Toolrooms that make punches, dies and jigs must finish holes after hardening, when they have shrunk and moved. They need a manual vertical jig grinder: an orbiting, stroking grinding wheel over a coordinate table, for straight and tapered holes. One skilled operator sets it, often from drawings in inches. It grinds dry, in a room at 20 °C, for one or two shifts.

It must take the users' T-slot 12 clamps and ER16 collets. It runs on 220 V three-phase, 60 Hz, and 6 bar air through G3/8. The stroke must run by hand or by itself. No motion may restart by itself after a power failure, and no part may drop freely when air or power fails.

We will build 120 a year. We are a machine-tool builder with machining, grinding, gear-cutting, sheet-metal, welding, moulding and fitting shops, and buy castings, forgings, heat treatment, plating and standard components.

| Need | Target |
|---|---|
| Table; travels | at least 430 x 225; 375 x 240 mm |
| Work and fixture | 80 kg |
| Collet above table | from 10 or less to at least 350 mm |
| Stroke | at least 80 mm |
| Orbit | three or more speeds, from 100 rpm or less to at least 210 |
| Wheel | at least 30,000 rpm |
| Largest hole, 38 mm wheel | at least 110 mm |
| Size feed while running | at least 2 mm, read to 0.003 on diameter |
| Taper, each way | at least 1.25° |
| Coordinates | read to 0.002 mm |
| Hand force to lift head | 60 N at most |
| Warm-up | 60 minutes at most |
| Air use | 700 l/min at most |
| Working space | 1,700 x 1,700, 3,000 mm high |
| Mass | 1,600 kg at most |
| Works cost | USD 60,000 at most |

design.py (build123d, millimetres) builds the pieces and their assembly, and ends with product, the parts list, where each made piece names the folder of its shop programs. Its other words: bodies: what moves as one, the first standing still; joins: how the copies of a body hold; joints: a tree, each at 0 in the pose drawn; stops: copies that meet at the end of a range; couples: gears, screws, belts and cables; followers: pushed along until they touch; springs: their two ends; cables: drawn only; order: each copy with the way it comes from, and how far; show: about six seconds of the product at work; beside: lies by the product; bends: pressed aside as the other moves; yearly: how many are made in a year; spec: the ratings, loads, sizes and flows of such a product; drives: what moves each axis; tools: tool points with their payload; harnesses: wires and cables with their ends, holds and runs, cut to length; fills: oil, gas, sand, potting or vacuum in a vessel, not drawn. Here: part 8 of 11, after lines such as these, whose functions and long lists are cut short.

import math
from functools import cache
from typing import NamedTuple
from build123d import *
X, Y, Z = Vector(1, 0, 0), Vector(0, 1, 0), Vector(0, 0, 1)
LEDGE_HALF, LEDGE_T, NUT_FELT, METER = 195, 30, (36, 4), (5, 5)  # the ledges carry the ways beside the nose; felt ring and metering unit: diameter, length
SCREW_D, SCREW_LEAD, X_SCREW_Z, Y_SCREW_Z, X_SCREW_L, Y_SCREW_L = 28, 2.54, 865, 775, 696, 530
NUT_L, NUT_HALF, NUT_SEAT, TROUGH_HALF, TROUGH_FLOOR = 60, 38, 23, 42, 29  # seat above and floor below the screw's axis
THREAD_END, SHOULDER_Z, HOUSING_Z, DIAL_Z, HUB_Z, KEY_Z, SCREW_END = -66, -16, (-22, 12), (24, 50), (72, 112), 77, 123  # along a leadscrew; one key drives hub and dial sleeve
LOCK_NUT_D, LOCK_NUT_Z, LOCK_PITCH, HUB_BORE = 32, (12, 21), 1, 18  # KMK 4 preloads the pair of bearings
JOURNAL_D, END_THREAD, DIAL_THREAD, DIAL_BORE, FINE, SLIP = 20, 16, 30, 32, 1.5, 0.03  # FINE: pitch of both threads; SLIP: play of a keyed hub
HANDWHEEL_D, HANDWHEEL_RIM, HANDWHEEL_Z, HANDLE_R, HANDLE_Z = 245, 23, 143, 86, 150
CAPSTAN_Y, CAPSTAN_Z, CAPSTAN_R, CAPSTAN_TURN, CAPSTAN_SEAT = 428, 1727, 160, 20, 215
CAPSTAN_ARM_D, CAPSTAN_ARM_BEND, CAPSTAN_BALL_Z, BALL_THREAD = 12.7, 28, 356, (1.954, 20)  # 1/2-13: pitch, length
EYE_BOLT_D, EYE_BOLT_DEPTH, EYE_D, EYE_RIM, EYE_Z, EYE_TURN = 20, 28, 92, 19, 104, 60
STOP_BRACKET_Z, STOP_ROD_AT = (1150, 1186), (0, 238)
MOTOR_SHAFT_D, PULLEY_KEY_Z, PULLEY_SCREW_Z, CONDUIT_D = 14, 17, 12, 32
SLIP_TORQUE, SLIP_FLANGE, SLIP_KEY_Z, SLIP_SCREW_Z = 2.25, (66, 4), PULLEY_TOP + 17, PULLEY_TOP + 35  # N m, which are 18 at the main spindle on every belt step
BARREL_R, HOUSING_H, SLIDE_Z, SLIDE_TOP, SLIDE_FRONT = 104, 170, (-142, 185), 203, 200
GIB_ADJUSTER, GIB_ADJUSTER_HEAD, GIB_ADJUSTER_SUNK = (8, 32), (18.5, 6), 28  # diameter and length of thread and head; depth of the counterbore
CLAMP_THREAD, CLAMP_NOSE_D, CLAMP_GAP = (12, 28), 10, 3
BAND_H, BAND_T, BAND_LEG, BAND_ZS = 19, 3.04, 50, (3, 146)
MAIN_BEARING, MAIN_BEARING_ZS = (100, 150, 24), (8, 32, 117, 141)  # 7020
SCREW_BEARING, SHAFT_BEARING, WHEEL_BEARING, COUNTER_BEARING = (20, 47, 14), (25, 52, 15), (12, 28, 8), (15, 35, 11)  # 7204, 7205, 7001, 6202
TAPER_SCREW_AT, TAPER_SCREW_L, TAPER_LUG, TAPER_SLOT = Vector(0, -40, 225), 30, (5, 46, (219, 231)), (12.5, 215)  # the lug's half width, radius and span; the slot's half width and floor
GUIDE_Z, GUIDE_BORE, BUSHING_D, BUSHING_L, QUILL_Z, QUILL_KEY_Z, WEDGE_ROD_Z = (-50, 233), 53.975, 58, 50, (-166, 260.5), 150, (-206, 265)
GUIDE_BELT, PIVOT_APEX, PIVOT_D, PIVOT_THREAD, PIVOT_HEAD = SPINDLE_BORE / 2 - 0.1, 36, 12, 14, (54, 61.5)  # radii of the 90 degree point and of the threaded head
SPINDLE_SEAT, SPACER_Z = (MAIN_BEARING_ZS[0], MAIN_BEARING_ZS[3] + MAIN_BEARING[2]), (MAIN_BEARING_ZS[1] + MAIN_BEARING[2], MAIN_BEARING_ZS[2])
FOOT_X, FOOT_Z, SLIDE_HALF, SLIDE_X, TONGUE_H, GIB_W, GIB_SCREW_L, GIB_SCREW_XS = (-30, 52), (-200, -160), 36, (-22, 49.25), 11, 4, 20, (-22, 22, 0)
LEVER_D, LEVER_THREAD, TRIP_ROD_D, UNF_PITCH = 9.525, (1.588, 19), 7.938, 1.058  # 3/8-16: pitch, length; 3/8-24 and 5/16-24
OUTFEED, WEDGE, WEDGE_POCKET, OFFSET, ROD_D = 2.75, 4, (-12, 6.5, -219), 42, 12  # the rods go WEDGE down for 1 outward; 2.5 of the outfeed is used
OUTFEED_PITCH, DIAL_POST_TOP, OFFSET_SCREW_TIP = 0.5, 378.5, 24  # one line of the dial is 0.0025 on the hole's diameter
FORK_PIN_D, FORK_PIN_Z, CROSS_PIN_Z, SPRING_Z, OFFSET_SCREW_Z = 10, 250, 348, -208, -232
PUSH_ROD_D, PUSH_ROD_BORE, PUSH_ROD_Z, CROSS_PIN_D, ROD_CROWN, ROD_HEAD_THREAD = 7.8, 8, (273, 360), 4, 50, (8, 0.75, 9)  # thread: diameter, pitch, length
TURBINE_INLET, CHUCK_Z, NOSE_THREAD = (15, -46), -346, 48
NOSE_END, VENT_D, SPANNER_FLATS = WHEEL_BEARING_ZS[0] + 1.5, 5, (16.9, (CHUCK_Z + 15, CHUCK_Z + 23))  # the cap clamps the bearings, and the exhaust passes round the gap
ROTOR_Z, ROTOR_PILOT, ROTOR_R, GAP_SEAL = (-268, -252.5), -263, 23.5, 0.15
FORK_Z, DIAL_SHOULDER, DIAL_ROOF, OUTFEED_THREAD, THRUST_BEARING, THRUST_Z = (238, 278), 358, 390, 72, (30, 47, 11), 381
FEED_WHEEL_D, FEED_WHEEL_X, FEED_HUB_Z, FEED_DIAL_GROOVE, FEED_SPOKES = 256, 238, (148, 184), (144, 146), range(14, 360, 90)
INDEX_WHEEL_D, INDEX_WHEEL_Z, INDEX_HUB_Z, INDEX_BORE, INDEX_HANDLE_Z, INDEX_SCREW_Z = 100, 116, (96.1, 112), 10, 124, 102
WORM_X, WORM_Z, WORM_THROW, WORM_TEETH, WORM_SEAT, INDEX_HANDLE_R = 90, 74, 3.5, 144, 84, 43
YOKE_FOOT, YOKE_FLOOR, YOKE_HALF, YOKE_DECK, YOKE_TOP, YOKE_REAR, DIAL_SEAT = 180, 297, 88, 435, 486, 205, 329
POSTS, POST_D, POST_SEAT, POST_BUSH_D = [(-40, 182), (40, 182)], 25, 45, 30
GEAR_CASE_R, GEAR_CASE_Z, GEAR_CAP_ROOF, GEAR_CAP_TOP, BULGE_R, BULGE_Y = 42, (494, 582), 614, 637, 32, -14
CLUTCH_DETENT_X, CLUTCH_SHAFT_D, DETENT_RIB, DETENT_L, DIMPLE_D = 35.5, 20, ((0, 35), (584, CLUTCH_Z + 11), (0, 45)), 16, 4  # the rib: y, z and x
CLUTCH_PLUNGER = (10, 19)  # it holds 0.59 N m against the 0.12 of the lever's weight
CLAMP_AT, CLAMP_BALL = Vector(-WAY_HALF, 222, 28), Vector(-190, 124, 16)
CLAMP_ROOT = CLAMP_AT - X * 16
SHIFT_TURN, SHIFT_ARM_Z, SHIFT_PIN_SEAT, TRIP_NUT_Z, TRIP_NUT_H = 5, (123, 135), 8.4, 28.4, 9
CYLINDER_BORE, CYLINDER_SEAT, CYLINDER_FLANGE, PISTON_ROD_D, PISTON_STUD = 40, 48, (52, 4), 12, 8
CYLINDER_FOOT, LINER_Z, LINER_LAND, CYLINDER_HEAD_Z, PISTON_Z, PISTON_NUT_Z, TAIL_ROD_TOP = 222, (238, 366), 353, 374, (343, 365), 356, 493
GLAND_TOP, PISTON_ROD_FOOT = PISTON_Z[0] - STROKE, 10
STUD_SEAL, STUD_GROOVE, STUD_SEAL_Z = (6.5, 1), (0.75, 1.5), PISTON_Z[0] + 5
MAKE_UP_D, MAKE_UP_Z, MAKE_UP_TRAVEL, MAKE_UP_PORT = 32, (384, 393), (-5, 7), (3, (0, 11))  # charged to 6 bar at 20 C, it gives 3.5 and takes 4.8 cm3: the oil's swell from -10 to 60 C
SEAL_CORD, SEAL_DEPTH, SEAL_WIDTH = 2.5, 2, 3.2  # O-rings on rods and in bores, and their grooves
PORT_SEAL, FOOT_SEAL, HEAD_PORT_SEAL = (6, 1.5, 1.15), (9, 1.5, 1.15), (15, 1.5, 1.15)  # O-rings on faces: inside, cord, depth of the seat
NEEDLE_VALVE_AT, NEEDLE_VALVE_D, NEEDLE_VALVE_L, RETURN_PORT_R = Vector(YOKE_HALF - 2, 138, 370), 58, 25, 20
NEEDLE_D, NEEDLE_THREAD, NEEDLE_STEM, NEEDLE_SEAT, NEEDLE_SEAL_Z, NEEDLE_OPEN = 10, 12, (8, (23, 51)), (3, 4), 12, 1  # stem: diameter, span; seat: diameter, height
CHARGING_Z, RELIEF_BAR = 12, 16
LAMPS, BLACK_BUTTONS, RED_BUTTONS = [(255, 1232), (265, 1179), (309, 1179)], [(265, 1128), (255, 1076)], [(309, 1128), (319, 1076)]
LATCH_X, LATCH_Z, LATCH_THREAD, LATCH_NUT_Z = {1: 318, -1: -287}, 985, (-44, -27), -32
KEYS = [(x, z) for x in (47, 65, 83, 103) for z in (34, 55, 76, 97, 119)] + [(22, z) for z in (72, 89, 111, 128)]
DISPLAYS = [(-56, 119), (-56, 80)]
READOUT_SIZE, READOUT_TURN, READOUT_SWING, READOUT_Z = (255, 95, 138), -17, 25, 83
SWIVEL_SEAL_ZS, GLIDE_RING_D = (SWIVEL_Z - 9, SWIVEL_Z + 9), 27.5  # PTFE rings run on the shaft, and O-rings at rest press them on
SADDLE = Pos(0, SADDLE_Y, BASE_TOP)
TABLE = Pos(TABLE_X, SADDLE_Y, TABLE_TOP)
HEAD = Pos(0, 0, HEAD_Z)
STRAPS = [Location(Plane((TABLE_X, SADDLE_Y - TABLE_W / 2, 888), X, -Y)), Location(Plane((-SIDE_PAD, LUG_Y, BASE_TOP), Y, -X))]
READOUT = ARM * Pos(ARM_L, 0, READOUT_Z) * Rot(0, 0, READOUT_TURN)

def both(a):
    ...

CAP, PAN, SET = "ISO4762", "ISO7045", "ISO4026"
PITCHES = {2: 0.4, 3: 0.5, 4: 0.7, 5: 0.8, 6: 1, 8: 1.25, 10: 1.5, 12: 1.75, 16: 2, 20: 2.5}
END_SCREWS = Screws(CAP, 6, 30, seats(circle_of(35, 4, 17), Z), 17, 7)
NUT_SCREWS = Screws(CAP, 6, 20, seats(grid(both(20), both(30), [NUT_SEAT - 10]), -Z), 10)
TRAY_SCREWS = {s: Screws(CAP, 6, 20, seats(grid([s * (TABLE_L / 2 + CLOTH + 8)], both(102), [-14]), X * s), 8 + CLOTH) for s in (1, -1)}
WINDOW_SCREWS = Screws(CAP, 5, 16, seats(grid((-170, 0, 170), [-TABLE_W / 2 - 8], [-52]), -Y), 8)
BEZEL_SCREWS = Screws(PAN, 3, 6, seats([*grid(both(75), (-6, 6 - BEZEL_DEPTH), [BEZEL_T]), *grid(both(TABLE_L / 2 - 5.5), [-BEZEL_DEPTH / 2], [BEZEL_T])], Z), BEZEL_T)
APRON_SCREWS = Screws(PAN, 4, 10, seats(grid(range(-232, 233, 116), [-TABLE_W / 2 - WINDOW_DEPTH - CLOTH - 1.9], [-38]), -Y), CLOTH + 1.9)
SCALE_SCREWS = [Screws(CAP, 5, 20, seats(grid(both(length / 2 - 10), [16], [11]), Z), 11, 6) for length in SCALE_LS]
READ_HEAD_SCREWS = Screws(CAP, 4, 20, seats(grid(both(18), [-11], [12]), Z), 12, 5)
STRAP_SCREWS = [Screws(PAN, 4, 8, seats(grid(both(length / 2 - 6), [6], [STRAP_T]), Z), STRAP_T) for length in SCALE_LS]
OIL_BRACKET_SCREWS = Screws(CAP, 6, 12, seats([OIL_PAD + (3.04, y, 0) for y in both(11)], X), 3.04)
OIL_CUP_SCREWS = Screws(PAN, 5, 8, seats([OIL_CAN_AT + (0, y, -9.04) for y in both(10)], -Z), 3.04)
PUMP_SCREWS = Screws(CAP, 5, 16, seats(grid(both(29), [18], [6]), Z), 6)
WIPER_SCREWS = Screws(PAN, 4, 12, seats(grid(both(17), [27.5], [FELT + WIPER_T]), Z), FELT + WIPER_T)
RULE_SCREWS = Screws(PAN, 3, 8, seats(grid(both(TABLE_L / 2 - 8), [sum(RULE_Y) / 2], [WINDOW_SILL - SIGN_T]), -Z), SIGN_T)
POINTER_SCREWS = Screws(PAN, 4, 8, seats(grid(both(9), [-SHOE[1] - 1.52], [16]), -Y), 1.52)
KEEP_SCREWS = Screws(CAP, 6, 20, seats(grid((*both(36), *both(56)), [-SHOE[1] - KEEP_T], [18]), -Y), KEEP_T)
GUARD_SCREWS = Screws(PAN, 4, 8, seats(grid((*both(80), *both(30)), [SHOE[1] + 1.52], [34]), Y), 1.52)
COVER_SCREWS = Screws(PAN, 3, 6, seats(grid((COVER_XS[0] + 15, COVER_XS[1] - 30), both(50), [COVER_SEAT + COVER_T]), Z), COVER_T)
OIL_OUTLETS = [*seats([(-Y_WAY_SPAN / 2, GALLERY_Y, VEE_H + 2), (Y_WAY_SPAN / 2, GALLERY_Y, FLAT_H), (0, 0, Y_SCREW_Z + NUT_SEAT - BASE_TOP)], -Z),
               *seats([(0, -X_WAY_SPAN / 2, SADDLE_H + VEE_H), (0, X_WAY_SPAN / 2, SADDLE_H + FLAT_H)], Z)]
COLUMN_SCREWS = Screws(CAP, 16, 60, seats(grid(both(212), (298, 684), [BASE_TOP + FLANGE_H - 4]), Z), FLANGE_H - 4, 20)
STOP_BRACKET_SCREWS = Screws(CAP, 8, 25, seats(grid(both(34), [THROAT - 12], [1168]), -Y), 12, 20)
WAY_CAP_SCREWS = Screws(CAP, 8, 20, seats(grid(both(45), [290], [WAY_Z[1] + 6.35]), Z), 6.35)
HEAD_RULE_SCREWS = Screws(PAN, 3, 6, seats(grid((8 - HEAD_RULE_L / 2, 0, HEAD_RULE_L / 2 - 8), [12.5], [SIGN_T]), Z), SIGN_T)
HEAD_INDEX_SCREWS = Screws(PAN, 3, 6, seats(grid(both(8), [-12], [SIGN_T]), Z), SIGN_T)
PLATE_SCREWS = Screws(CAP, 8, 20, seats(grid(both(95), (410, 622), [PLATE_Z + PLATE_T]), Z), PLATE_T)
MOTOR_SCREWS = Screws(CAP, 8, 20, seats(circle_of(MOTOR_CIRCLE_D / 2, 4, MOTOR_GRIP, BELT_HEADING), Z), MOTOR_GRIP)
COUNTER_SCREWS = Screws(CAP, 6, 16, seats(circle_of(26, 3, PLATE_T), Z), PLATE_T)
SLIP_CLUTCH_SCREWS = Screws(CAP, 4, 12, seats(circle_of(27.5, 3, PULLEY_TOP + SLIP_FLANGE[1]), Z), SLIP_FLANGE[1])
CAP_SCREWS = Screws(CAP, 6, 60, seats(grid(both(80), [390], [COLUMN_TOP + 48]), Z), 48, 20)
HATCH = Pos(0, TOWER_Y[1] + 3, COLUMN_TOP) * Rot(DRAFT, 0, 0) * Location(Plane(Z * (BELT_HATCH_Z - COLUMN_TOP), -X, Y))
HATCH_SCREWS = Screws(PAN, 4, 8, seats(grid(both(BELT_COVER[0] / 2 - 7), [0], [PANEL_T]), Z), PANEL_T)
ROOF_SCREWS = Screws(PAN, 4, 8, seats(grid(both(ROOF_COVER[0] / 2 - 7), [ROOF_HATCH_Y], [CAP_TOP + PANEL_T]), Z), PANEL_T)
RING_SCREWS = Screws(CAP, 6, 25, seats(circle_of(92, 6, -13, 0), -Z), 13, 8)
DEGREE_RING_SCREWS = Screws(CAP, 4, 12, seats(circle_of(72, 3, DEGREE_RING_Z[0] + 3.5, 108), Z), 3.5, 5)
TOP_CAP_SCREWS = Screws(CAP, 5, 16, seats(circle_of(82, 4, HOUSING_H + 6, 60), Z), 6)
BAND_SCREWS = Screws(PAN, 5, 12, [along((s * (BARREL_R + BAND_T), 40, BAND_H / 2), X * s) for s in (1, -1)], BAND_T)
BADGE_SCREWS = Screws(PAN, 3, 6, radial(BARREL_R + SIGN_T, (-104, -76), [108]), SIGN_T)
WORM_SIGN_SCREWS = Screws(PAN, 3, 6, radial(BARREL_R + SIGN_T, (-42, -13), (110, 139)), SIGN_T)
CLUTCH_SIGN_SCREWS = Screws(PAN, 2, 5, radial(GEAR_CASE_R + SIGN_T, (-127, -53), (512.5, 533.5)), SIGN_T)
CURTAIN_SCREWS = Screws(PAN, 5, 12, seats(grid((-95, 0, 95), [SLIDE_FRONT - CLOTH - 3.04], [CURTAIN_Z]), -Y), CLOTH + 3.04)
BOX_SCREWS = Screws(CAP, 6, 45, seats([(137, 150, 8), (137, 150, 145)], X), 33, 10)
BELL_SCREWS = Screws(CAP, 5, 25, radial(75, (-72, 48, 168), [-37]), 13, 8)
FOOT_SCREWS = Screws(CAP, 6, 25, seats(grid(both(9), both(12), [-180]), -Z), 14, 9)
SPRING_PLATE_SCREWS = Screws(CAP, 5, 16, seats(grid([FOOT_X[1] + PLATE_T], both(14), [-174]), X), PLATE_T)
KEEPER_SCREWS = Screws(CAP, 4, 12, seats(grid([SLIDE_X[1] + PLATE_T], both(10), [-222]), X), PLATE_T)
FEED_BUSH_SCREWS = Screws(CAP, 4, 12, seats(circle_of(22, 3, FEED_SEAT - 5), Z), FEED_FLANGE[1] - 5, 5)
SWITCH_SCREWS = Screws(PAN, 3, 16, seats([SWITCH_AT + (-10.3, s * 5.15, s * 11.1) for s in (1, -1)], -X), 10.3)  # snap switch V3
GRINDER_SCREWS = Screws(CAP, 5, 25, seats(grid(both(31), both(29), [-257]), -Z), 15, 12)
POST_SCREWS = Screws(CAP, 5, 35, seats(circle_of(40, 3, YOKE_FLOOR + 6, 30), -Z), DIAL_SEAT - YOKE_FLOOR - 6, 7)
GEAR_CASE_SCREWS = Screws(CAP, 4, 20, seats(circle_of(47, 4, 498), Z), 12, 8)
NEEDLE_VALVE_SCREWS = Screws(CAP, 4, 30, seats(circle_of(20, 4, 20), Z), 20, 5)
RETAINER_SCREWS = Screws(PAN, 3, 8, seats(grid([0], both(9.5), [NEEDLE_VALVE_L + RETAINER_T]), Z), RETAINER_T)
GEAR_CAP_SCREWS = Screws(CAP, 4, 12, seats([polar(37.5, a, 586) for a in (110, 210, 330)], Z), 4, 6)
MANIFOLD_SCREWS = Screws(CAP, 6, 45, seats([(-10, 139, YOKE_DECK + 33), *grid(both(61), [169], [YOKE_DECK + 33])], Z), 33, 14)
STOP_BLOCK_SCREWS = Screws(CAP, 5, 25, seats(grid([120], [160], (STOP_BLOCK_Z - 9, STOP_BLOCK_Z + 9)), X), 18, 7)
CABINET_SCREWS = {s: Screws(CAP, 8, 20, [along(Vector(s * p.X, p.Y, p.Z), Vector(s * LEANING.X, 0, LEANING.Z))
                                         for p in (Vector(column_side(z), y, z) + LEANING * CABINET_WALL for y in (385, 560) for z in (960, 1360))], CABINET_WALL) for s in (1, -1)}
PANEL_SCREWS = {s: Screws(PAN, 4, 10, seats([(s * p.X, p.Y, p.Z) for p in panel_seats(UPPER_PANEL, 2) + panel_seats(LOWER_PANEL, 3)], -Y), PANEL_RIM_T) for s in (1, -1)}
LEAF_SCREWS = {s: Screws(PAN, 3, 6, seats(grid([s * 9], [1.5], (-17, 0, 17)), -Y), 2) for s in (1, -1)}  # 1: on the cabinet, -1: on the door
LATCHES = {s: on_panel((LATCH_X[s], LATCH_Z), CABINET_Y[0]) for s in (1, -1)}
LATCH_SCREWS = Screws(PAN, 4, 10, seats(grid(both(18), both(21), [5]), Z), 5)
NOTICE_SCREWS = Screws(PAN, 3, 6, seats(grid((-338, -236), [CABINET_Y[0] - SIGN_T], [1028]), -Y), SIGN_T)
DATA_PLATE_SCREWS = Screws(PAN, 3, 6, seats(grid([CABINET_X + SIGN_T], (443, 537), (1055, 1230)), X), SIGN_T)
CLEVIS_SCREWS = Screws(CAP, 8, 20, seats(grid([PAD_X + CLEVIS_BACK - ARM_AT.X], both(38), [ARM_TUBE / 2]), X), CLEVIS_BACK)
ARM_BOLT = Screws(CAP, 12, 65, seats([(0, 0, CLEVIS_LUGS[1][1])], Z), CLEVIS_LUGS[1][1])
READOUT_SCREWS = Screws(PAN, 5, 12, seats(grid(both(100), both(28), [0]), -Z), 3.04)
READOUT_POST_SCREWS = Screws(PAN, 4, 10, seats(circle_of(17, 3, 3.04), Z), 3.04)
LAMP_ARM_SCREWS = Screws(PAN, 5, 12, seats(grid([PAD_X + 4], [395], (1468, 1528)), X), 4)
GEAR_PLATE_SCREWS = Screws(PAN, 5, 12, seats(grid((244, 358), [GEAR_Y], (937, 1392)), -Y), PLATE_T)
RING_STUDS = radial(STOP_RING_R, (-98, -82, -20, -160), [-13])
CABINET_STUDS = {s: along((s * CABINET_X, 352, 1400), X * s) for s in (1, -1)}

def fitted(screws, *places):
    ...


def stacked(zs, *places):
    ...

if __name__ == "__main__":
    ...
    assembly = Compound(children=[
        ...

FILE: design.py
        *[*fitted(GUARD_SCREWS, SADDLE), *fitted(STRAP_SCREWS[0], STRAPS[0]), *fitted(STRAP_SCREWS[1], STRAPS[1]), *fitted(POINTER_SCREWS, SADDLE), *fitted(HATCH_SCREWS, HATCH), *fitted(ROOF_SCREWS)],  # Pan screw M4x8
        *[*fitted(APRON_SCREWS, TABLE), *fitted(LATCH_SCREWS, *LATCHES.values()), *fitted(PANEL_SCREWS[1]), *fitted(PANEL_SCREWS[-1]), *fitted(READOUT_POST_SCREWS, READOUT)],  # Pan screw M4x10
        *[*fitted(BAND_SCREWS, *stacked(BAND_ZS, HEAD)), *fitted(CURTAIN_SCREWS, HEAD), *fitted(READOUT_SCREWS, READOUT), *fitted(LAMP_ARM_SCREWS), *fitted(GEAR_PLATE_SCREWS)],  # Pan screw M5x12
    ])


# Screws of these sizes serve in several places: each size is one piece, whose copies are numbered set by set
COMMON_SCREWS = {f"{standard} {size}": f"{kind} screw {size}" for standard, kind, sizes in
                 ((CAP, "Cap", "M4x12 M4x20 M4x30 M5x16 M5x25 M6x20 M6x25 M6x45 M8x20"), (PAN, "Pan", "M3x6 M3x8 M4x6 M4x8 M4x10 M5x12"), (SET, "Plug", "M8x8"), (SET, "Set", "M5x6")) for size in sizes.split()}
pieces, bodies, counts, totals, copy_names = {}, {"frame": []}, {}, {}, {}


def listed(name, body, count, entry):
    """Lists a piece; its copies are shared out in equal runs among the bodies named."""
    homes = [body] if isinstance(body, str) else body
    piece = COMMON_SCREWS.get(entry.get("bought"), name)
    pieces[piece], counts[name] = entry, count or len(homes)
    for k in range(counts[name]):
        totals[piece] = totals.get(piece, 0) + 1
        copy = copy_names[f"{name}-{k + 1}"] = f"{piece}-{totals[piece]}"
        bodies.setdefault(homes[k * len(homes) // counts[name]], []).append(copy)


def made(name, body, stuff, count=0, **more):
    listed(name, body, count, {"folder": name.lower().replace(" ", "_"), "material": stuff[0], "finish": stuff[1], **more})


def bought(name, body, what, count=0, **more):
    listed(name, body, count, {"bought": what, **more})


def screwed(name, body, screws, sets=1, finish="blackened steel"):
    bought(name, body, f"{screws.standard} M{screws.d}x{screws.length}", len(screws.seats) * sets, finish=finish)


def screwed_alike(name, *sets, finish="blackened steel"):
    """One size of screw in several sets, each (body, screws)."""
    size, = {f"{screws.standard} M{screws.d}x{screws.length}" for _, screws in sets}
    bought(name, [body for body, screws in sets for _ in screws.seats], size, finish=finish)


def sealed(name, body, inside, cord=SEAL_CORD, count=0):
    bought(name, body, f"O-ring {inside} x {cord}", count, material="rubber NBR", finish="black rubber")


def thread(male, d, pitch, start, end):
    start, end = ((0, 0, p) if isinstance(p, (int, float)) else p for p in (start, end))
    return {"male": male, "d": d, "pitch": pitch, "from": list(start), "to": list(end)}


def tapped_holes(screws):
    return [thread(False, screws.d, PITCHES[screws.d], *((seat * Pos(0, 0, -depth)).position for depth in (screws.grip, screws.length + screws.d / 2))) for seat in screws.seats]


PAINT, BLACK = "#6c7163 paint", "#1b1b1a paint"
IRON, LIGHT_CASTING = ("cast iron GJL-300", PAINT), ("aluminium A356", PAINT)
STEEL, DARK_STEEL, HARD_STEEL = ("steel C45", "steel"), ("steel C45", "blackened steel"), ("alloy steel 42CrMo4", "steel")
TOUGH_STEEL = ("alloy steel 42CrMo4", "blackened steel")  # rod that is bought quenched and tempered
BRONZE, STAINLESS, TURNED_STAINLESS = ("bronze CuSn12", "bronze"), ("stainless steel 304", "stainless steel"), ("stainless steel 303", "stainless steel")
SHEET, BLACK_SHEET, BRIGHT_SHEET = ("steel DC01", "zinc steel"), ("mild steel S235", BLACK), ("aluminium 5052-H32", "aluminium")
PANEL, APRON, ALUMINIUM = ("aluminium 5052-H32", BLACK), ("fabric", "#353230 plastic"), ("aluminium 6061-T6", "aluminium")
SLIDES, CARRIERS, LEADSCREWS = ["table", "cross slide"], ["cross slide", "frame"], ["table screw", "cross screw"]
DOORS, LATCH_BODIES, KNOBS = ["right door", "left door"], ["right latch", "left latch"], ["wheel air knob", "feed air knob"]
CLIP = {"material": "spring steel", "finish": "blackened steel", "flexible": True}
KNOB, RACE = {"finish": "black plastic", "material": "bakelite"}, {"material": "bearing steel 100Cr6", "finish": "steel"}

made("Timber", "frame", ("oak", "#4a382b paint"), 2)
made("Short timber", "frame", ("oak", "#4a382b paint"))
made("Base", "frame", IRON)
made("Oil can bracket", "frame", BLACK_SHEET)
screwed("Oil can bracket screw", "frame", OIL_BRACKET_SCREWS)
made("Oil can cup", "frame", ("aluminium 6061-T6", BLACK))
screwed("Oil can cup screw", "frame", OIL_CUP_SCREWS)
bought("Oil can", "frame", "spring-bottom oil can 0.2 l", finish="steel", material="steel DC01", grams=120, prop=True)
bought("Stop pin", ["frame", "cross slide"], "hardened dowel pin ISO 8734 10x28", 4, **RACE)
made("Cross slide", "cross slide", IRON)
bought("Metering unit", "cross slide", "screw-in oil metering unit M5 with check valve, opens at 1 bar", len(OIL_OUTLETS), material="brass", finish="brass", threads=[thread(True, METER[0], PITCHES[METER[0]], -METER[1], 0)])
made("Way guard", "cross slide", SHEET)
screwed("Guard screw", "cross slide", GUARD_SCREWS)
made("Trough cover", "cross slide", SHEET, 2)
screwed("Trough cover screw", "cross slide", COVER_SCREWS, 2, "zinc steel")
made("Keep hook", "cross slide", BRONZE, 2)
screwed("Keep screw", "cross slide", KEEP_SCREWS)
made("Table", "table", ("cast iron GJL-300", "steel"))
made("Leadscrew nut", SLIDES, BRONZE, threads=[thread(False, SCREW_D, SCREW_LEAD, (NUT_FELT[1] - NUT_L / 2, 0, 0), (NUT_L / 2 - NUT_FELT[1], 0, 0))])
bought("Nut felt", SLIDES, "felt ring 28 x 36 x 4", 4, material="felt", finish="#b9b2a0 plastic")
screwed("Nut screw", SLIDES, NUT_SCREWS, 2)
bought("Nut dowel", SLIDES, "ISO2338 6x20", 4)
for name in ("Vee wiper", "Flat wiper"):
    made(name, SLIDES, ("felt", "grey plastic"), 4)
    made(name + " plate", SLIDES, SHEET, 4)
screwed("Wiper screw", SLIDES * 2, WIPER_SCREWS, 8)
PUMP_NAME = "one-shot hand oil pump 0.1 l, 1.4 cm3 a stroke, face-mounted with O-ring, spring return"
bought("Oil pump", "cross slide", PUMP_NAME, material="aluminium A380", finish="aluminium", grams=320)
bought("Oil pump plunger", "pump plunger", PUMP_NAME, material="steel C45", finish="steel")
screwed("Oil pump screw", "cross slide", PUMP_SCREWS)
bought("Gallery plug", SLIDES, "ISO4026 M8x8")  # all plugs and pipe threads are set in sealant
for name, length in (("Table screw", X_SCREW_L), ("Cross screw", Y_SCREW_L)):
    made(name, name.lower(), ("nitriding steel 31CrMoV9", "steel"), threads=[thread(True, SCREW_D, SCREW_LEAD, -length, THREAD_END), thread(True, JOURNAL_D, LOCK_PITCH, LOCK_NUT_Z[0], LOCK_NUT_Z[1] - 0.5),
                                                                             thread(True, END_THREAD, FINE, HUB_Z[1] - 2, SCREW_END)])
made("Bearing housing", CARRIERS, STEEL)
bought("Screw bearing inner", LEADSCREWS, "angular contact ball bearing 7204", 4, **RACE, grams=35)
bought("Screw bearing outer", CARRIERS, "angular contact ball bearing 7204", 4, **RACE, grams=75)
bought("Screw lock nut", LEADSCREWS, "lock nut KMK 4 M20x1 with locking screw", material="steel C45", finish="blackened steel", threads=[thread(False, JOURNAL_D, LOCK_PITCH, *LOCK_NUT_Z)])
made("Vernier plate", CARRIERS, STEEL)
screwed("Vernier screw", CARRIERS, END_SCREWS, 2)
made("Dial sleeve", LEADSCREWS, STEEL, threads=[thread(True, DIAL_THREAD, FINE, DIAL_Z[1] - 1, HUB_Z[0])])
made("Table dial", LEADSCREWS, ("steel C45", "chrome"))
made("Dial nut", LEADSCREWS, DARK_STEEL, threads=[thread(False, DIAL_THREAD, FINE, DIAL_Z[1], DIAL_Z[1] + 20)])
bought("Key", [*LEADSCREWS, "feed wheel"], "parallel key DIN6885 A 6x6x28", material="steel C45", finish="steel")
made("Table handwheel", LEADSCREWS, ("aluminium A356", "aluminium"), threads=[thread(False, 10, 1.5, (HANDLE_R, 0, HANDLE_Z - 17), (HANDLE_R, 0, HANDLE_Z))])
made("Handwheel nut", LEADSCREWS, DARK_STEEL, threads=[thread(False, END_THREAD, FINE, 0, 14)])
made("Feed wheel nut", "feed wheel", DARK_STEEL, threads=[thread(False, END_THREAD, FINE, 0, 14)])
bought("Feed nut screw", "feed wheel", "ISO4026 M6x12", finish="blackened steel")
made("Handle", LEADSCREWS, ("steel C45", "chrome"), threads=[thread(True, 10, 1.5, -15, -3)])
for name, body, travel in (("Table", "table", 420), ("Cross", "frame", 270)):
    bought(f"{name} scale", body, f"magnetic linear scale {travel} with steel cover strip, IP67, 1 micron, 5 V", material="aluminium 6061-T6", finish="aluminium")
    bought(f"{name} read head", "cross slide", f"magnetic linear scale {travel} with steel cover strip, IP67, 1 micron, 5 V", material="aluminium 6061-T6", finish="aluminium")
    made(f"{name} strap", body, ("spring steel", "steel"))
screwed("Scale screw", ["table", "frame"], SCALE_SCREWS[0], 2)
screwed("Read head screw", "cross slide", READ_HEAD_SCREWS, 2)
screwed("Strap screw", ["table", "frame"], STRAP_SCREWS[0], 2)
made("Clamp shoe", "cross slide", DARK_STEEL, 2)
bought("Shoe pin", "cross slide", "ISO2338 4x16", 2)
made("Slide clamp screw", ["x clamp", "y clamp"], DARK_STEEL, threads=[thread(True, 8, 1.25, -14, 7.5)])
for name in ("Left apron", "Right apron", "Front apron"):
    made(name, "table", APRON)
for name in ("Left tray", "Right tray", "Window frame"):
    made(name, "table", ("aluminium A356", "aluminium"))
screwed("Tray screw", "table", TRAY_SCREWS[1], 2)
screwed("Window screw", "table", WINDOW_SCREWS)
bought("Window pane", "table", "glass pane 461 x 61 x 3", finish="clear", material="glass")
made("Window bezel", "table", BRIGHT_SHEET)
screwed("Bezel screw", "table", BEZEL_SCREWS, finish="zinc steel")
made("Table rule", "table", STAINLESS)
screwed("Rule screw", "table", RULE_SCREWS)
made("Pointer", "cross slide", ("steel DC01", "blackened steel"))
screwed("Pointer screw", "cross slide", POINTER_SCREWS)
made("Apron strip", "table", SHEET)
screwed("Apron screw", "table", APRON_SCREWS)

made("Column", "frame", IRON)
screwed("Column screw", "frame", COLUMN_SCREWS)
made("Counterweight", "counterweight", ("cast iron", "cast iron"), threads=[thread(False, 12, 1.75, -33, 0)])
made("Chain anchor", ["counterweight", "head"], DARK_STEEL, threads=[thread(True, 12, 1.75, -26, 16.5)])
bought("Chain anchor nut", ["counterweight", "head"], "ISO4032 M12")
for name in ("Chain link", "Chain link plate"):
    bought(name, ["counterweight", "head"], "roller chain ISO 606 08B-1, 59 links, with two press-fit connecting links", material="steel C45", finish="blackened steel")
bought("Column dowel", "frame", "ISO2338 12x55", 2)
made("Idler sprocket", "idler", DARK_STEEL)
bought("Idler bush", "idler", "sintered bronze bush 16x20x30", material="sintered bronze", finish="bronze")
bought("Idler pin", "frame", "ISO2338 16x160")
bought("Capstan bush", "frame", "sintered bronze bush 25x32x30", 2, material="sintered bronze", finish="bronze")
for name in ("Capstan sprocket", "Capstan shaft", "Capstan collar", "Capstan hub"):
    made(name, "capstan", DARK_STEEL)
bought("Capstan collar screw", "capstan", "ISO4026 M6x8")
bought("Capstan pin", "capstan", "ISO2338 6x40", 2)
made("Capstan arm", "capstan", DARK_STEEL, 4,
     threads=[thread(True, CAPSTAN_ARM_D, BALL_THREAD[0], (CAPSTAN_R, 0, CAPSTAN_BALL_Z - BALL_THREAD[1]), (CAPSTAN_R, 0, CAPSTAN_BALL_Z))])
bought("Capstan ball", "capstan", "ball knob 38, tapped 1/2-13", 4, threads=[thread(False, CAPSTAN_ARM_D, BALL_THREAD[0], -18, 0)], **KNOB)
made("Motor plate", "frame", BLACK_SHEET)
made("Motor ring", "frame", ("mild steel S235", "zinc steel"))
screwed_alike("Motor plate screw", ("frame", PLATE_SCREWS), ("frame", MOTOR_SCREWS))
bought("Hose conduit", "frame", "steel conduit nipple M32 x 90", material="mild steel S235", finish="zinc steel", threads=[thread(True, CONDUIT_D, FINE, 0, 22)])
bought("Conduit nut", "frame", "conduit lock nut M32x1.5", 2, material="mild steel S235", finish="zinc steel", threads=[thread(False, CONDUIT_D, FINE, 0, 4)])
MOTOR_NAME = "three-phase motor IEC 71 B14 FT115 220 V 0.25 kW 1140 rpm"
bought("Motor case", "frame", MOTOR_NAME, finish="dark grey paint", material="aluminium A380", grams=6900, threads=tapped_holes(MOTOR_SCREWS))
bought("Motor shaft", "motor", MOTOR_NAME, finish="steel", material="steel C45")
bought("Motor washer", "frame", "ISO7089 M8", 4)
made("Motor pulley", "motor", ALUMINIUM)
made("Countershaft housing", "frame", ALUMINIUM)
screwed("Countershaft screw", "frame", COUNTER_SCREWS)
bought("Countershaft bearing inner", "countershaft", "BEARING 6202", 2)
bought("Countershaft bearing outer", "frame", "BEARING 6202", 2)
bought("Countershaft bearing clip", "frame", "circlip DIN 472 35 x 1.5", **CLIP)
made("Countershaft", "countershaft", STEEL)
made("Countershaft pulley", "countershaft", ALUMINIUM)
bought("Pulley bush", "countershaft", "oil-filled sintered bush ISO 2795 15 x 19 x 20", 2, material="sintered bronze", finish="bronze")
bought("Slip clutch", "countershaft", f"flanged friction torque limiter, keyed bore 15, set to {SLIP_TORQUE} N m", material="steel C45", finish="blackened steel", grams=330,
       threads=[thread(False, 5, PITCHES[5], (0, 7.5, SLIP_SCREW_Z), (0, 14, SLIP_SCREW_Z))])
screwed("Slip clutch screw", "countershaft", SLIP_CLUTCH_SCREWS)
bought("Pulley key", "countershaft", "parallel key DIN6885 A 5x5x20", material="steel C45", finish="steel")
bought("Pulley screw", ["motor", "countershaft"], "ISO4026 M5x6")
bought("Belt", "frame", "cogged V-belt XPZ 487", finish="black rubber", material="rubber")
made("Column cap", "frame", LIGHT_CASTING)
screwed("Column cap screw", "frame", CAP_SCREWS)
made("Belt cover", "frame", ("aluminium 5052-H32", PAINT))
made("Roof cover", "frame", ("aluminium 5052-H32", PAINT))
screwed_alike("Belt cover screw", ("frame", HATCH_SCREWS), ("frame", ROOF_SCREWS))
FLEXIBLE_SHAFT = "flexible drive shaft 12 x 1100 with casing"
bought("Flexible shaft ferrule", ["frame", "yoke"], FLEXIBLE_SHAFT, finish="blackened steel", material="steel C45", threads=[thread(True, 24, 1.5, -8, 0)])
bought("Flexible shaft tang", ["countershaft", "input pinion"], FLEXIBLE_SHAFT, finish="steel", material="steel C45")
made("Head stop bracket", "frame", IRON, threads=[thread(False, 8, 1.25, *((*STOP_ROD_AT, z) for z in STOP_BRACKET_Z))])
screwed("Head stop screw", "frame", STOP_BRACKET_SCREWS)
bought("Head stop rod", "frame", "ROD M8x400", finish="blackened steel")
made("Head stop nut", "frame", STEEL, 2, threads=[thread(False, 8, 1.25, 0, 14)])
bought("Eye bolt", "frame", "forged long-shank eye bolt M20 x 85", material="steel C45", finish=PAINT, threads=[thread(True, EYE_BOLT_D, PITCHES[EYE_BOLT_D], *both(EYE_BOLT_DEPTH))])
made("Way cap", "frame", BLACK_SHEET)
screwed("Way cap screw", "frame", WAY_CAP_SCREWS)
made("Head rule", "frame", STAINLESS)
screwed_alike("Head rule screw", ("frame", HEAD_RULE_SCREWS), ("head", HEAD_INDEX_SCREWS), finish="zinc steel")

made("Head housing", "head", IRON)
made("Head index", "head", STAINLESS)
made("Head gib", "head", ("cast iron GJL-300", "cast iron"))
made("Head gib screw", "head", DARK_STEEL, 2, threads=[thread(True, GIB_ADJUSTER[0], PITCHES[GIB_ADJUSTER[0]], -GIB_ADJUSTER[1], -2.5)])
made("Head lock bolt", "head", HARD_STEEL)
made("Head clamp screw", "head clamp", DARK_STEEL, threads=[thread(True, CLAMP_THREAD[0], PITCHES[CLAMP_THREAD[0]], X * 0.5, X * CLAMP_THREAD[1])])
made("Head clamp lever", "head clamp", DARK_STEEL, threads=[thread(True, CAPSTAN_ARM_D, BALL_THREAD[0], z, z + 26) for z in (0, (CLAMP_BALL - CLAMP_ROOT).length - 26)])
bought("Head clamp ball", "head clamp", "ball knob 47, tapped 1/2-13", threads=[thread(False, CAPSTAN_ARM_D, BALL_THREAD[0], -22, 0)], **KNOB)
made("Heater band", "head", ("steel DC01", "blackened steel"), 2)  # plain bands: a cartridge in each side wall heats the housing
screwed("Band screw", "head", BAND_SCREWS, 2)
made("Oval plate", "head", ("brass C260", "brass"))
screwed("Oval plate screw", "head", BADGE_SCREWS, finish="zinc steel")
made("Worm notice", "head", PANEL)
screwed_alike("Notice screw", ("head", WORM_SIGN_SCREWS), ("left door", NOTICE_SCREWS), ("frame", DATA_PLATE_SCREWS), finish="zinc steel")
bought("Thermometer", "head", "dial thermometer 40 M10", finish="chrome", material="stainless steel 304", grams=60, threads=[thread(True, 10, 1.5, -24, 0)])
bought("Thermometer face", "head", "dial thermometer 40 M10", finish="white paint", material="aluminium 5052-H32")
bought("Oil cup", "head", "drive-in elbow oil cup 8", finish="steel", material="steel C45")
made("Stop ring", "head", IRON)
screwed("Stop ring screw", "head", RING_SCREWS)
made("Ring stud", ["head"] * len(RING_STUDS) + ["frame"] * len(CABINET_STUDS), STEEL, threads=[thread(True, 6, 1, -10, -2)])
made("Top cap", "head", ("ductile iron", PAINT))  # shimmed to nip the main bearings' outer rings by 0.03
screwed("Top cap screw", "head", TOP_CAP_SCREWS)
for name in ("Right inner door", "Left inner door", "Right head door", "Left head door"):
    made(name, name.lower(), LIGHT_CASTING)
bought("Inner door pin", "head", "ISO2338 4x100", 2)
made("Valve box", "head", ("aluminium 6061-T6", PAINT))
screwed("Valve box screw", "head", BOX_SCREWS)
made("Reversing lever", "reversing lever", TOUGH_STEEL)
bought("Reversing pin", "head", "hardened dowel pin ISO 8734 6x32", **RACE)
made("Shift bar", "reversing lever", ALUMINIUM)
bought("Shift pin", "yoke", "ISO2338 5x28")
for name, body in (("Reversing switch", "head"), ("Reversing switch button", "switch button")):
    bought(name, body, "snap switch V3 with solder lugs, 1 N, 125 V 5 A", material="PA6", finish="black plastic")
screwed("Reversing switch screw", "head", SWITCH_SCREWS)
PLUNGER = {"material": "steel C45", "finish": "blackened steel", "threads": [thread(True, 6, 1, -DETENT_L, 0)]}
bought("Detent plunger", "yoke", "spring ball plunger M6x16, 12 N, with locking patch", 2, **PLUNGER)
bought("Clutch plunger", "yoke", "spring ball plunger M10x19, ball 6, 66 N, with locking patch", **PLUNGER | {"threads": [thread(True, 10, PITCHES[10], -CLUTCH_PLUNGER[1], 0)]})
bought("Friction plunger", "head", "spring plunger M6x16 with steel nose, 30 N, with locking patch", **PLUNGER)  # the shift bar stays where a dog leaves it
bought("Reversing ball", "reversing lever", "ball knob 26, tapped 3/8-16", threads=[thread(False, LEVER_D, LEVER_THREAD[0], -12, 0)], **KNOB)
made("Curtain", "head", ("fabric", "#1f1e1d plastic"))
made("Curtain bar", "head", BLACK_SHEET)
screwed("Curtain screw", "head", CURTAIN_SCREWS)
made("Feed pinion", "feed wheel", HARD_STEEL, threads=[thread(True, END_THREAD, FINE, FEED_HUB_Z[1] - 2, FEED_HUB_Z[1] + 11)])
made("Feed bush", "head", BRONZE)
screwed("Feed bush screw", "head", FEED_BUSH_SCREWS)
made("Feed dial", "feed wheel", STEEL)
made("Feed handwheel", "feed wheel", ("aluminium A356", BLACK))
made("Worm sleeve", "worm sleeve", DARK_STEEL)
made("Index worm", "index worm", HARD_STEEL, threads=[thread(True, 8, 1.25, INDEX_HUB_Z[1] - 0.5, INDEX_HUB_Z[1] + 8)])
made("Index handwheel", "index worm", ("aluminium A356", "aluminium"), threads=[thread(False, 6, 1, (0, -INDEX_HANDLE_R, 114), (0, -INDEX_HANDLE_R, 124))])
bought("Index nut", "index worm", "DIN1587 M8", finish="chrome")
bought("Index set screw", "index worm", "ISO4026 M5x8")
made("Index handle", "index worm", ("steel C45", "chrome"), threads=[thread(True, 6, 1, -8, -2)])
made("Worm lock screw", "worm lock", DARK_STEEL, threads=[thread(True, 8, 1.25, 0, 16.5)])

made("Main spindle", "main spindle", HARD_STEEL, threads=[thread(True, MAIN_BEARING[0], 2, SPINDLE_SEAT[1] - 1, SPINDLE_SEAT[1] + 22)])
bought("Main bearing inner", "main spindle", "angular contact ball bearing 7020 P4, sealed and greased for life", 4, **RACE, grams=450)
bought("Main bearing outer", "head", "angular contact ball bearing 7020 P4, sealed and greased for life", 4, **RACE, grams=800)
made("Worm wheel", "main spindle", BRONZE)
bought("Worm wheel screw", "main spindle", "ISO4026 M6x6")
made("Outer spacer", "head", STEEL)
made("Seat ring", "head", STEEL)
bought("Spindle nut", "main spindle", "lock nut KMK 20, with locking screw", material="steel C45", finish="steel", threads=[thread(False, 100, 2, 0, 18)])
made("Taper guide", "taper guide", HARD_STEEL)
made("Quill bushing", "taper guide", ("bearing steel 100Cr6", "steel"), 2)  # lapped in line to the quill once they are pressed in
bought("Quill felt", "taper guide", "felt ring 50 x 58 x 6", 2, material="felt", finish="#b9b2a0 plastic")  # the upper one is oiled from the can, behind the head doors
made("Pivot screw", "main spindle", ("tool steel O1", "steel"), 2, threads=[thread(True, PIVOT_THREAD, 1, *PIVOT_HEAD)])
bought("Pivot lock screw", "main spindle", "ISO4026 M5x10", 2)
bought("Taper screw", ["right taper screw", "left taper screw"], f"ISO4026 M8x{TAPER_SCREW_L}")
bought("Quill key", "taper guide", "hardened dowel pin 8 x 12, ISO 8734", **RACE)
made("Quill", "quill", ("nitriding steel 31CrMoV9", "steel"))
made("Quill foot", "quill", HARD_STEEL)
screwed("Foot screw", "quill", FOOT_SCREWS)
made("Wedge rod", "wedge rod", HARD_STEEL, threads=[thread(False, *ROD_HEAD_THREAD[:2], WEDGE_ROD_Z[1] - ROD_HEAD_THREAD[2] - 2, WEDGE_ROD_Z[1])])
made("Wedge rod head", "wedge rod", ("tool steel O1", "steel"), threads=[thread(True, *ROD_HEAD_THREAD[:2], -ROD_HEAD_THREAD[2], -2)])
made("Rod spring", "quill", ("spring steel", "steel"))
sealed("Foot seal", "quill", *FOOT_SEAL[:2])
made("Outfeed slide", "outfeed slide", HARD_STEEL)
made("Return spring", "quill", ("spring steel", "steel"))
made("Spring plate", "quill", ("mild steel S235", "blackened steel"))
made("Offset slide", "offset slide", HARD_STEEL)
made("Offset screw", "offset screw", HARD_STEEL, threads=[thread(True, 6, 1, 6 - SLIDE_X[1], OFFSET_SCREW_TIP)])
made("Offset nut", "offset slide", BRONZE, threads=[thread(False, 6, 1, (-6, 0, OFFSET_SCREW_Z), (6, 0, OFFSET_SCREW_Z))])
made("Screw keeper", "outfeed slide", ("mild steel S235", "blackened steel"))
screwed("Keeper screw", "outfeed slide", KEEPER_SCREWS)
screwed("Spring plate screw", "quill", SPRING_PLATE_SCREWS)
made("Slide gib", ["quill", "offset slide"], BRONZE)
bought("Slide gib screw", ["quill"] * 3 + ["offset slide"] * 2, f"ISO4026 M6x{GIB_SCREW_L}")
bought("Gib lock nut", ["quill"] * 3 + ["offset slide"] * 2, "ISO4035 M6")
bought("Offset lock screw", "offset lock", f"ISO4026 M6x{GIB_SCREW_L}")
made("Grinding head lid", "offset slide", ALUMINIUM)
made("Grinding head body", "offset slide", TURNED_STAINLESS, threads=[thread(True, NOSE_THREAD, 1, NOSE_END, -313)])
screwed("Grinding head screw", "offset slide", GRINDER_SCREWS)
bought("Wheel bearing inner", "wheel spindle", "angular contact ball bearing 7001 P4, hybrid, sealed and greased for life", 4, **RACE, grams=7)
bought("Wheel bearing outer", "offset slide", "angular contact ball bearing 7001 P4, hybrid, sealed and greased for life", 4, **RACE, grams=14)
made("Wheel spindle", "wheel spindle", HARD_STEEL, threads=[thread(True, 10, 1, ROTOR_PILOT + 2, ROTOR_Z[1] - 0.5), thread(True, 19, 1, CHUCK_Z, CHUCK_Z + 13)])
made("Bearing spacer", "wheel spindle", STEEL)
made("Wheel outer spacer", "offset slide", STEEL)
made("Turbine rotor", "wheel spindle", ("aluminium 7075-T6", "aluminium"), threads=[thread(False, 10, 1, ROTOR_PILOT + 0.5, ROTOR_Z[1])])
made("Nose cap", "offset slide", TURNED_STAINLESS, threads=[thread(False, NOSE_THREAD, 1, -317, -311.5)])
bought("Collet", "wheel spindle", "ER16 collet 1/4 in", material="spring steel", finish="steel")
bought("Collet nut", "wheel spindle", "ER16M collet nut", material="steel C45", finish="steel", threads=[thread(False, 19, 1, CHUCK_Z, CHUCK_Z + 12)])
made("Bell", "main spindle", ALUMINIUM)
screwed("Bell screw", "main spindle", BELL_SCREWS)
made("Degree ring", "main spindle", ALUMINIUM)

screwed("Degree ring screw", "main spindle", DEGREE_RING_SCREWS)
made("Bellows", "main spindle", ("rubber CR", "black rubber"))
bought("Bellows band", "offset slide", "open-ended band clamp 3.2 x 0.5 for 117, with a low buckle", **CLIP)

made("Yoke", "yoke", LIGHT_CASTING)
made("Air swivel", "yoke", STEEL)
sealed("Swivel seal", "yoke", GLIDE_RING_D, count=2)
bought("Swivel glide ring", "yoke", "scarf-cut rotary glide ring 25 x 27.5 x 3, carbon-filled PTFE", 2, material="PTFE", finish="black plastic", flexible=True)
bought("Shaft plug", "drive shaft", "ISO4026 M6x6", 2)
bought("Passage plug", "yoke", "ISO4026 M8x8")
made("Guide post", "head", HARD_STEEL, 2)
bought("Post bush", "yoke", f"sintered bronze bush {POST_D}x{POST_BUSH_D}x30", 4, material="sintered bronze", finish="bronze")
made("Feed rack", "yoke", HARD_STEEL)
made("Cylinder gland", "yoke", BRONZE, 2)
made("Cylinder liner", "yoke", STAINLESS, 2)
made("Cylinder head", "yoke", BRONZE)
made("Oil check head", "yoke", BRONZE)
made("Make up piston", "make up piston", BRONZE)
sealed("Make up seal", "make up piston", MAKE_UP_D - 2 * SEAL_DEPTH)
made("Make up spring", "yoke", ("spring steel", "steel"))
sealed("Stud seal", "head", *STUD_SEAL, count=2)
# Piston rods, piston nut and tail rod are screwed up with locking compound
made("Piston rod", "head", ("steel C45", "chrome"), 2, threads=[thread(True, PISTON_ROD_FOOT, 1.5, HOUSING_H - 20, HOUSING_H - 3), thread(True, PISTON_STUD, 1.25, PISTON_NUT_Z - 1.5, PISTON_Z[1])])
made("Piston", "head", BRONZE, 2)
bought("Piston nut", "head", "ISO4032 M8")
made("Tail rod", "head", ("steel C45", "chrome"), threads=[thread(False, PISTON_STUD, 1.25, PISTON_NUT_Z, PISTON_NUT_Z + 11.5)])
sealed("Piston seal", "head", CYLINDER_BORE - 2 * SEAL_DEPTH, count=2)
sealed("Cylinder seal", "yoke", CYLINDER_SEAT - 2 * SEAL_DEPTH, count=4)
sealed("Rod seal", ["yoke", "yoke", "make up piston"], PISTON_ROD_D)
made("Manifold", "yoke", ("aluminium 6061-T6", PAINT))
screwed("Manifold screw", "yoke", MANIFOLD_SCREWS)
sealed("Port seal", "yoke", *PORT_SEAL[:2], count=3)
sealed("Head port seal", "yoke", *HEAD_PORT_SEAL[:2], count=2)
made("Needle valve body", "yoke", DARK_STEEL, threads=[thread(False, NEEDLE_THREAD, 1, 17.5, NEEDLE_VALVE_L)])
screwed("Needle valve screw", "yoke", NEEDLE_VALVE_SCREWS)
made("Needle retainer", "yoke", SHEET)
screwed("Retainer screw", "yoke", RETAINER_SCREWS)
bought("Filler plug", "yoke", "ISO4026 M5x5")
bought("Charging nipple", "yoke", "90 degree hydraulic nipple M6 with ball check, DIN 71412 C", material="steel C45", finish="zinc steel", threads=[thread(True, 6, 1, -5, 0)])
bought("Relief valve", "yoke", f"miniature relief valve M5, set to {RELIEF_BAR} bar", material="brass C360", finish="brass", threads=[thread(True, 5, PITCHES[5], -4.5, 0)])
made("Valve needle", "feed rate knob", TURNED_STAINLESS, threads=[thread(True, NEEDLE_THREAD, 1, 18, NEEDLE_STEM[1][0])])
sealed("Needle seal", "feed rate knob", NEEDLE_D - 2 * SEAL_DEPTH)
made("Needle valve knob", "feed rate knob", STEEL)
bought("Knob set screw", "feed rate knob", "ISO4026 M5x25")
bought("Oil hole screw", "yoke", "ISO7045 M4x6", finish="blackened steel")
made("Stop block", "yoke", DARK_STEEL)
screwed("Stop block screw", "yoke", STOP_BLOCK_SCREWS)
made("Depth rod", "yoke", STEEL)
made("Depth rod knob", "yoke", DARK_STEEL, threads=[thread(False, LEVER_D, UNF_PITCH, 0, 11)])
made("Trip rod", "yoke", STEEL)
bought("Trip nut", "yoke", "nylon-insert lock nut 5/16-24", material="steel C45", finish="zinc steel", threads=[thread(False, TRIP_ROD_D, UNF_PITCH, 0, TRIP_NUT_H)])
made("Rod thumb screw", "yoke", DARK_STEEL, 2, threads=[thread(True, 6, 1, -19, -2)])
bought("Head door pin", "yoke", "ISO2338 4x140", 2)
made("Drive shaft", "drive shaft", HARD_STEEL, threads=[thread(True, SHAFT_BEARING[0], FINE, YOKE_TOP - 1, YOKE_TOP + 11)])
bought("Fork pin", "drive shaft", "ISO2338 10x20", 2)
bought("Shaft bearing inner", "drive shaft", "angular contact ball bearing 7205", 2, **RACE, grams=45)
bought("Shaft bearing outer", "yoke", "angular contact ball bearing 7205", 2, **RACE, grams=90)
bought("Shaft nut", "drive shaft", "lock nut KMK 5, with locking screw", material="steel C45", finish="steel", threads=[thread(False, 25, FINE, 0, 9)])
made("Push rod", "push rod", HARD_STEEL)
made("Thrust collar", "push rod", STEEL)
made("Collar spring", "drive shaft", ("spring steel", "steel"))
bought("Cross pin", "push rod", "ISO2338 4x40")
bought("Thrust bearing lower", "push rod", "thrust ball bearing 51106", **RACE, grams=32)
bought("Thrust bearing upper", "outfeed dial", "thrust ball bearing 51106", **RACE, grams=32)
made("Dial post", "yoke", ("steel C45", "chrome"), threads=[thread(True, OUTFEED_THREAD, OUTFEED_PITCH, DIAL_SHOULDER + 2, DIAL_POST_TOP)])
screwed("Dial post screw", "yoke", POST_SCREWS)
made("Outfeed dial", "outfeed dial", ("steel C45", "chrome"), threads=[thread(False, OUTFEED_THREAD, OUTFEED_PITCH, DIAL_SHOULDER + OUTFEED * WEDGE, DIAL_ROOF - 2)])
made("Gear case ring", "yoke", DARK_STEEL)
made("Gear case", "yoke", LIGHT_CASTING)
screwed("Gear case screw", "yoke", GEAR_CASE_SCREWS)
made("Clutch notice", "yoke", BRIGHT_SHEET)
screwed("Clutch notice screw", "yoke", CLUTCH_SIGN_SCREWS, finish="zinc steel")
made("Output gear", "drive shaft", HARD_STEEL)
bought("Output gear key", "drive shaft", "parallel key DIN6885 A 5x5x20", material="steel C45", finish="steel")
bought("Output gear clip", "drive shaft", "circlip DIN 471 14 x 1", **CLIP)
made("Layshaft", "layshaft", HARD_STEEL)
made("Lay gear", "layshaft", HARD_STEEL)
bought("Lay gear pin", "layshaft", "slotted spring pin ISO 8752 3x14", material="spring steel", finish="blackened steel")
bought("Layshaft bearing inner", "layshaft", "ball bearing 608-2RS", **RACE)  # 760 N when the clutch slips, against a static rating of 1370
bought("Layshaft top bearing inner", "layshaft", "ball bearing 696-2RS", **RACE)
bought("Layshaft bearing outer", "yoke", "ball bearing 608-2RS", **RACE)
bought("Layshaft top bearing outer", "yoke", "ball bearing 696-2RS", **RACE)
made("Input pinion", "input pinion", HARD_STEEL)
bought("Input bearing inner", "input pinion", "ball bearing 6900-2RS", 2, **RACE)
bought("Input bearing outer", "yoke", "ball bearing 6900-2RS", 2, **RACE)
bought("Input pinion clip", "input pinion", "circlip DIN 471 10 x 1", **CLIP)
bought("Input bearing clip", "yoke", "circlip DIN 472 22 x 1", **CLIP)
made("Bearing plate", "yoke", STEEL)
bought("Bearing plate dowel", "yoke", "ISO2338 4x16")
made("Clutch dog", "clutch dog", HARD_STEEL)
made("Gear cap", "yoke", LIGHT_CASTING, threads=[thread(False, 24, FINE, GEAR_CAP_ROOF, GEAR_CAP_TOP)])
screwed("Gear cap screw", "yoke", GEAR_CAP_SCREWS)
made("Clutch shaft", "clutch lever", ("steel C45", PAINT))
bought("Clutch pin", "yoke", "hardened pull dowel pin ISO 8735 8x20", **RACE)
made("Clutch lever", "clutch lever", TOUGH_STEEL)
bought("Clutch ball", "clutch lever", "ball knob 35, tapped 3/8-16", threads=[thread(False, LEVER_D, LEVER_THREAD[0], -16, 0)], **KNOB)

made("Right cabinet", "frame", LIGHT_CASTING)
made("Left cabinet", "frame", LIGHT_CASTING)
screwed("Cabinet screw", "frame", CABINET_SCREWS[1], 2)
made("Right cabinet door", "right door", LIGHT_CASTING)
made("Left cabinet door", "left door", LIGHT_CASTING)
bought("Fixed hinge leaf", "frame", "butt hinge 50 x 28", 4, material="steel DC01", finish="#4b4d44 paint")
bought("Door hinge leaf", DOORS, "butt hinge 50 x 28", 4, material="steel DC01", finish="#4b4d44 paint")
screwed("Leaf screw", ["frame", "frame", *DOORS], LEAF_SCREWS[1], 8, "zinc steel")
bought("Latch plate", DOORS, "T-handle cabinet latch", material="zinc", finish=PAINT)
bought("Latch handle", LATCH_BODIES, "T-handle cabinet latch", material="zinc", finish="steel", threads=[thread(True, 8, 1.25, *LATCH_THREAD)])
bought("Latch tongue", LATCH_BODIES, "latch tongue 80", material="steel DC01", finish="zinc steel")
bought("Latch nut", LATCH_BODIES, "ISO4035 M8")
screwed("Latch screw", DOORS, LATCH_SCREWS, 2)
for name, body in (("Wheel air panel", "right door"), ("Switch panel", "right door"), ("Feed air panel", "left door"), ("Socket panel", "left door")):
    made(name, body, PANEL)
screwed("Panel screw", DOORS, PANEL_SCREWS[1], 2)
DEVICE = {"material": "zinc", "grams": 70, "threads": [thread(True, 22, 1, -40, -2)]}
bought("Gauge", DOORS, "panel pressure gauge 50, 0 to 10 bar", finish="chrome", **DEVICE)
bought("Gauge face", DOORS, "panel pressure gauge 50, 0 to 10 bar", finish="#c2ab78 paint", material="aluminium 5052-H32")
bought("Selector", "right door", "selector switch 22, 110 V 6 A", finish="black plastic", **DEVICE)
bought("Pilot lamp", "right door", "pilot lamp 22, 110 V 2 W", len(LAMPS), finish="chrome", **DEVICE)
bought("Pilot lens", "right door", "pilot lamp 22, 110 V 2 W", len(LAMPS), finish="#4a1712 plastic", material="PC")
bought("Start button", "right door", "mushroom push button 22, normally open, 110 V 6 A", 2, finish="black plastic", **DEVICE)
bought("Stop button", "right door", "mushroom push button 22, normally closed, 110 V 6 A", 2, finish="#9c2a22 plastic", **DEVICE)
bought("Heater socket", "left door", "round panel socket 5-pole, 110 V 6 A", finish="blackened steel", material="zinc", threads=[*DEVICE["threads"], thread(False, 22, 1, 3, 14)])
bought("Outlet", "left door", "panel outlet 110 V 6 A", 2, finish="black plastic", **DEVICE)
bought("Lubricator", "left door", "panel air-line lubricator with sight dome", finish="aluminium", **DEVICE)
bought("Reset button", "right door", "overload reset button 22", finish="blackened steel", material="zinc", threads=[thread(True, 22, 1, -20, -2)])
bought("Blanking plug", "right door", "blanking plug 22", finish="blackened steel", material="zinc", threads=[thread(True, 22, 1, -12, -2)])
bought("Panel nut", [*DOORS, *["right door"] * 8, *["left door"] * 4, "right door", *DOORS, *["right door"] * 2], "ring nut M22x1", material="zinc", finish="blackened steel", threads=[thread(False, 22, 1, 0, 6)])
VALVE = {"material": "brass C360", "finish": "brass", "grams": 350, "threads": [thread(True, 22, 1, -2, 7)]}
bought("Regulator", DOORS, "panel air regulator G1/4, 0 to 8 bar", **VALVE)
bought("Regulator stem", KNOBS, "panel air regulator G1/4, 0 to 8 bar", material="steel C45", finish="steel")
bought("Star knob", KNOBS, "star knob 56 with blind bore 8", **KNOB)
bought("Air valve", "right door", "panel plug valve G1/4", **VALVE)
bought("Air valve stem", "air valve lever", "panel plug valve G1/4", material="steel C45", finish="steel")
bought("Air valve lever", "air valve lever", "press-on valve lever 60 x 8", material="zinc", finish="steel")
made("Lubricator notice", "left door", PANEL)
made("Data plate", "frame", PANEL)
made("Arm clevis", "frame", BLACK_SHEET)
screwed("Clevis screw", "frame", CLEVIS_SCREWS)
made("Readout arm", "readout arm", BLACK_SHEET)
bought("Tube plug", "readout arm", "ribbed plug for square tube 1 3/4 in", material="HDPE", finish="black plastic")
screwed("Arm bolt", "frame", ARM_BOLT)
bought("Wave washer", ["frame", "readout"], "DIN137 M12")
made("Readout post", "readout", DARK_STEEL, threads=[thread(True, 12, 1.75, -READOUT_Z - 18, -READOUT_Z + 3)])
bought("Readout post nut", "readout", "ISO7040 M12", finish="blackened steel")
made("Readout tray", "readout", BLACK_SHEET)
screwed("Readout post screw", "readout", READOUT_POST_SCREWS)
READOUT_NAME = "two-axis digital readout 110 V 15 W"
bought("Readout", "readout", READOUT_NAME, material="ABS", finish="#232524 plastic", grams=1800, threads=tapped_holes(READOUT_SCREWS))
bought("Readout key", "readout", READOUT_NAME, len(KEYS), material="ABS", finish="#8f8c86 plastic")
bought("Readout display", "readout", READOUT_NAME, len(DISPLAYS), material="PC", finish="#3d4240 plastic")
screwed("Readout screw", "readout", READOUT_SCREWS)
bought("Lamp arm", "frame", "jointed lamp arm 210", material="steel DC01", finish="blackened steel", grams=350)
screwed("Lamp arm screw", "frame", LAMP_ARM_SCREWS)
bought("Hose strap", "frame", "rubber strap 9 x 680 with an eye", material="rubber", finish="black rubber")
bought("Readout stop pin", "readout arm", "ISO2338 3x6")

made("Gear plate", "frame", ("mild steel S235", "zinc steel"))
screwed("Gear plate screw", "frame", GEAR_PLATE_SCREWS)
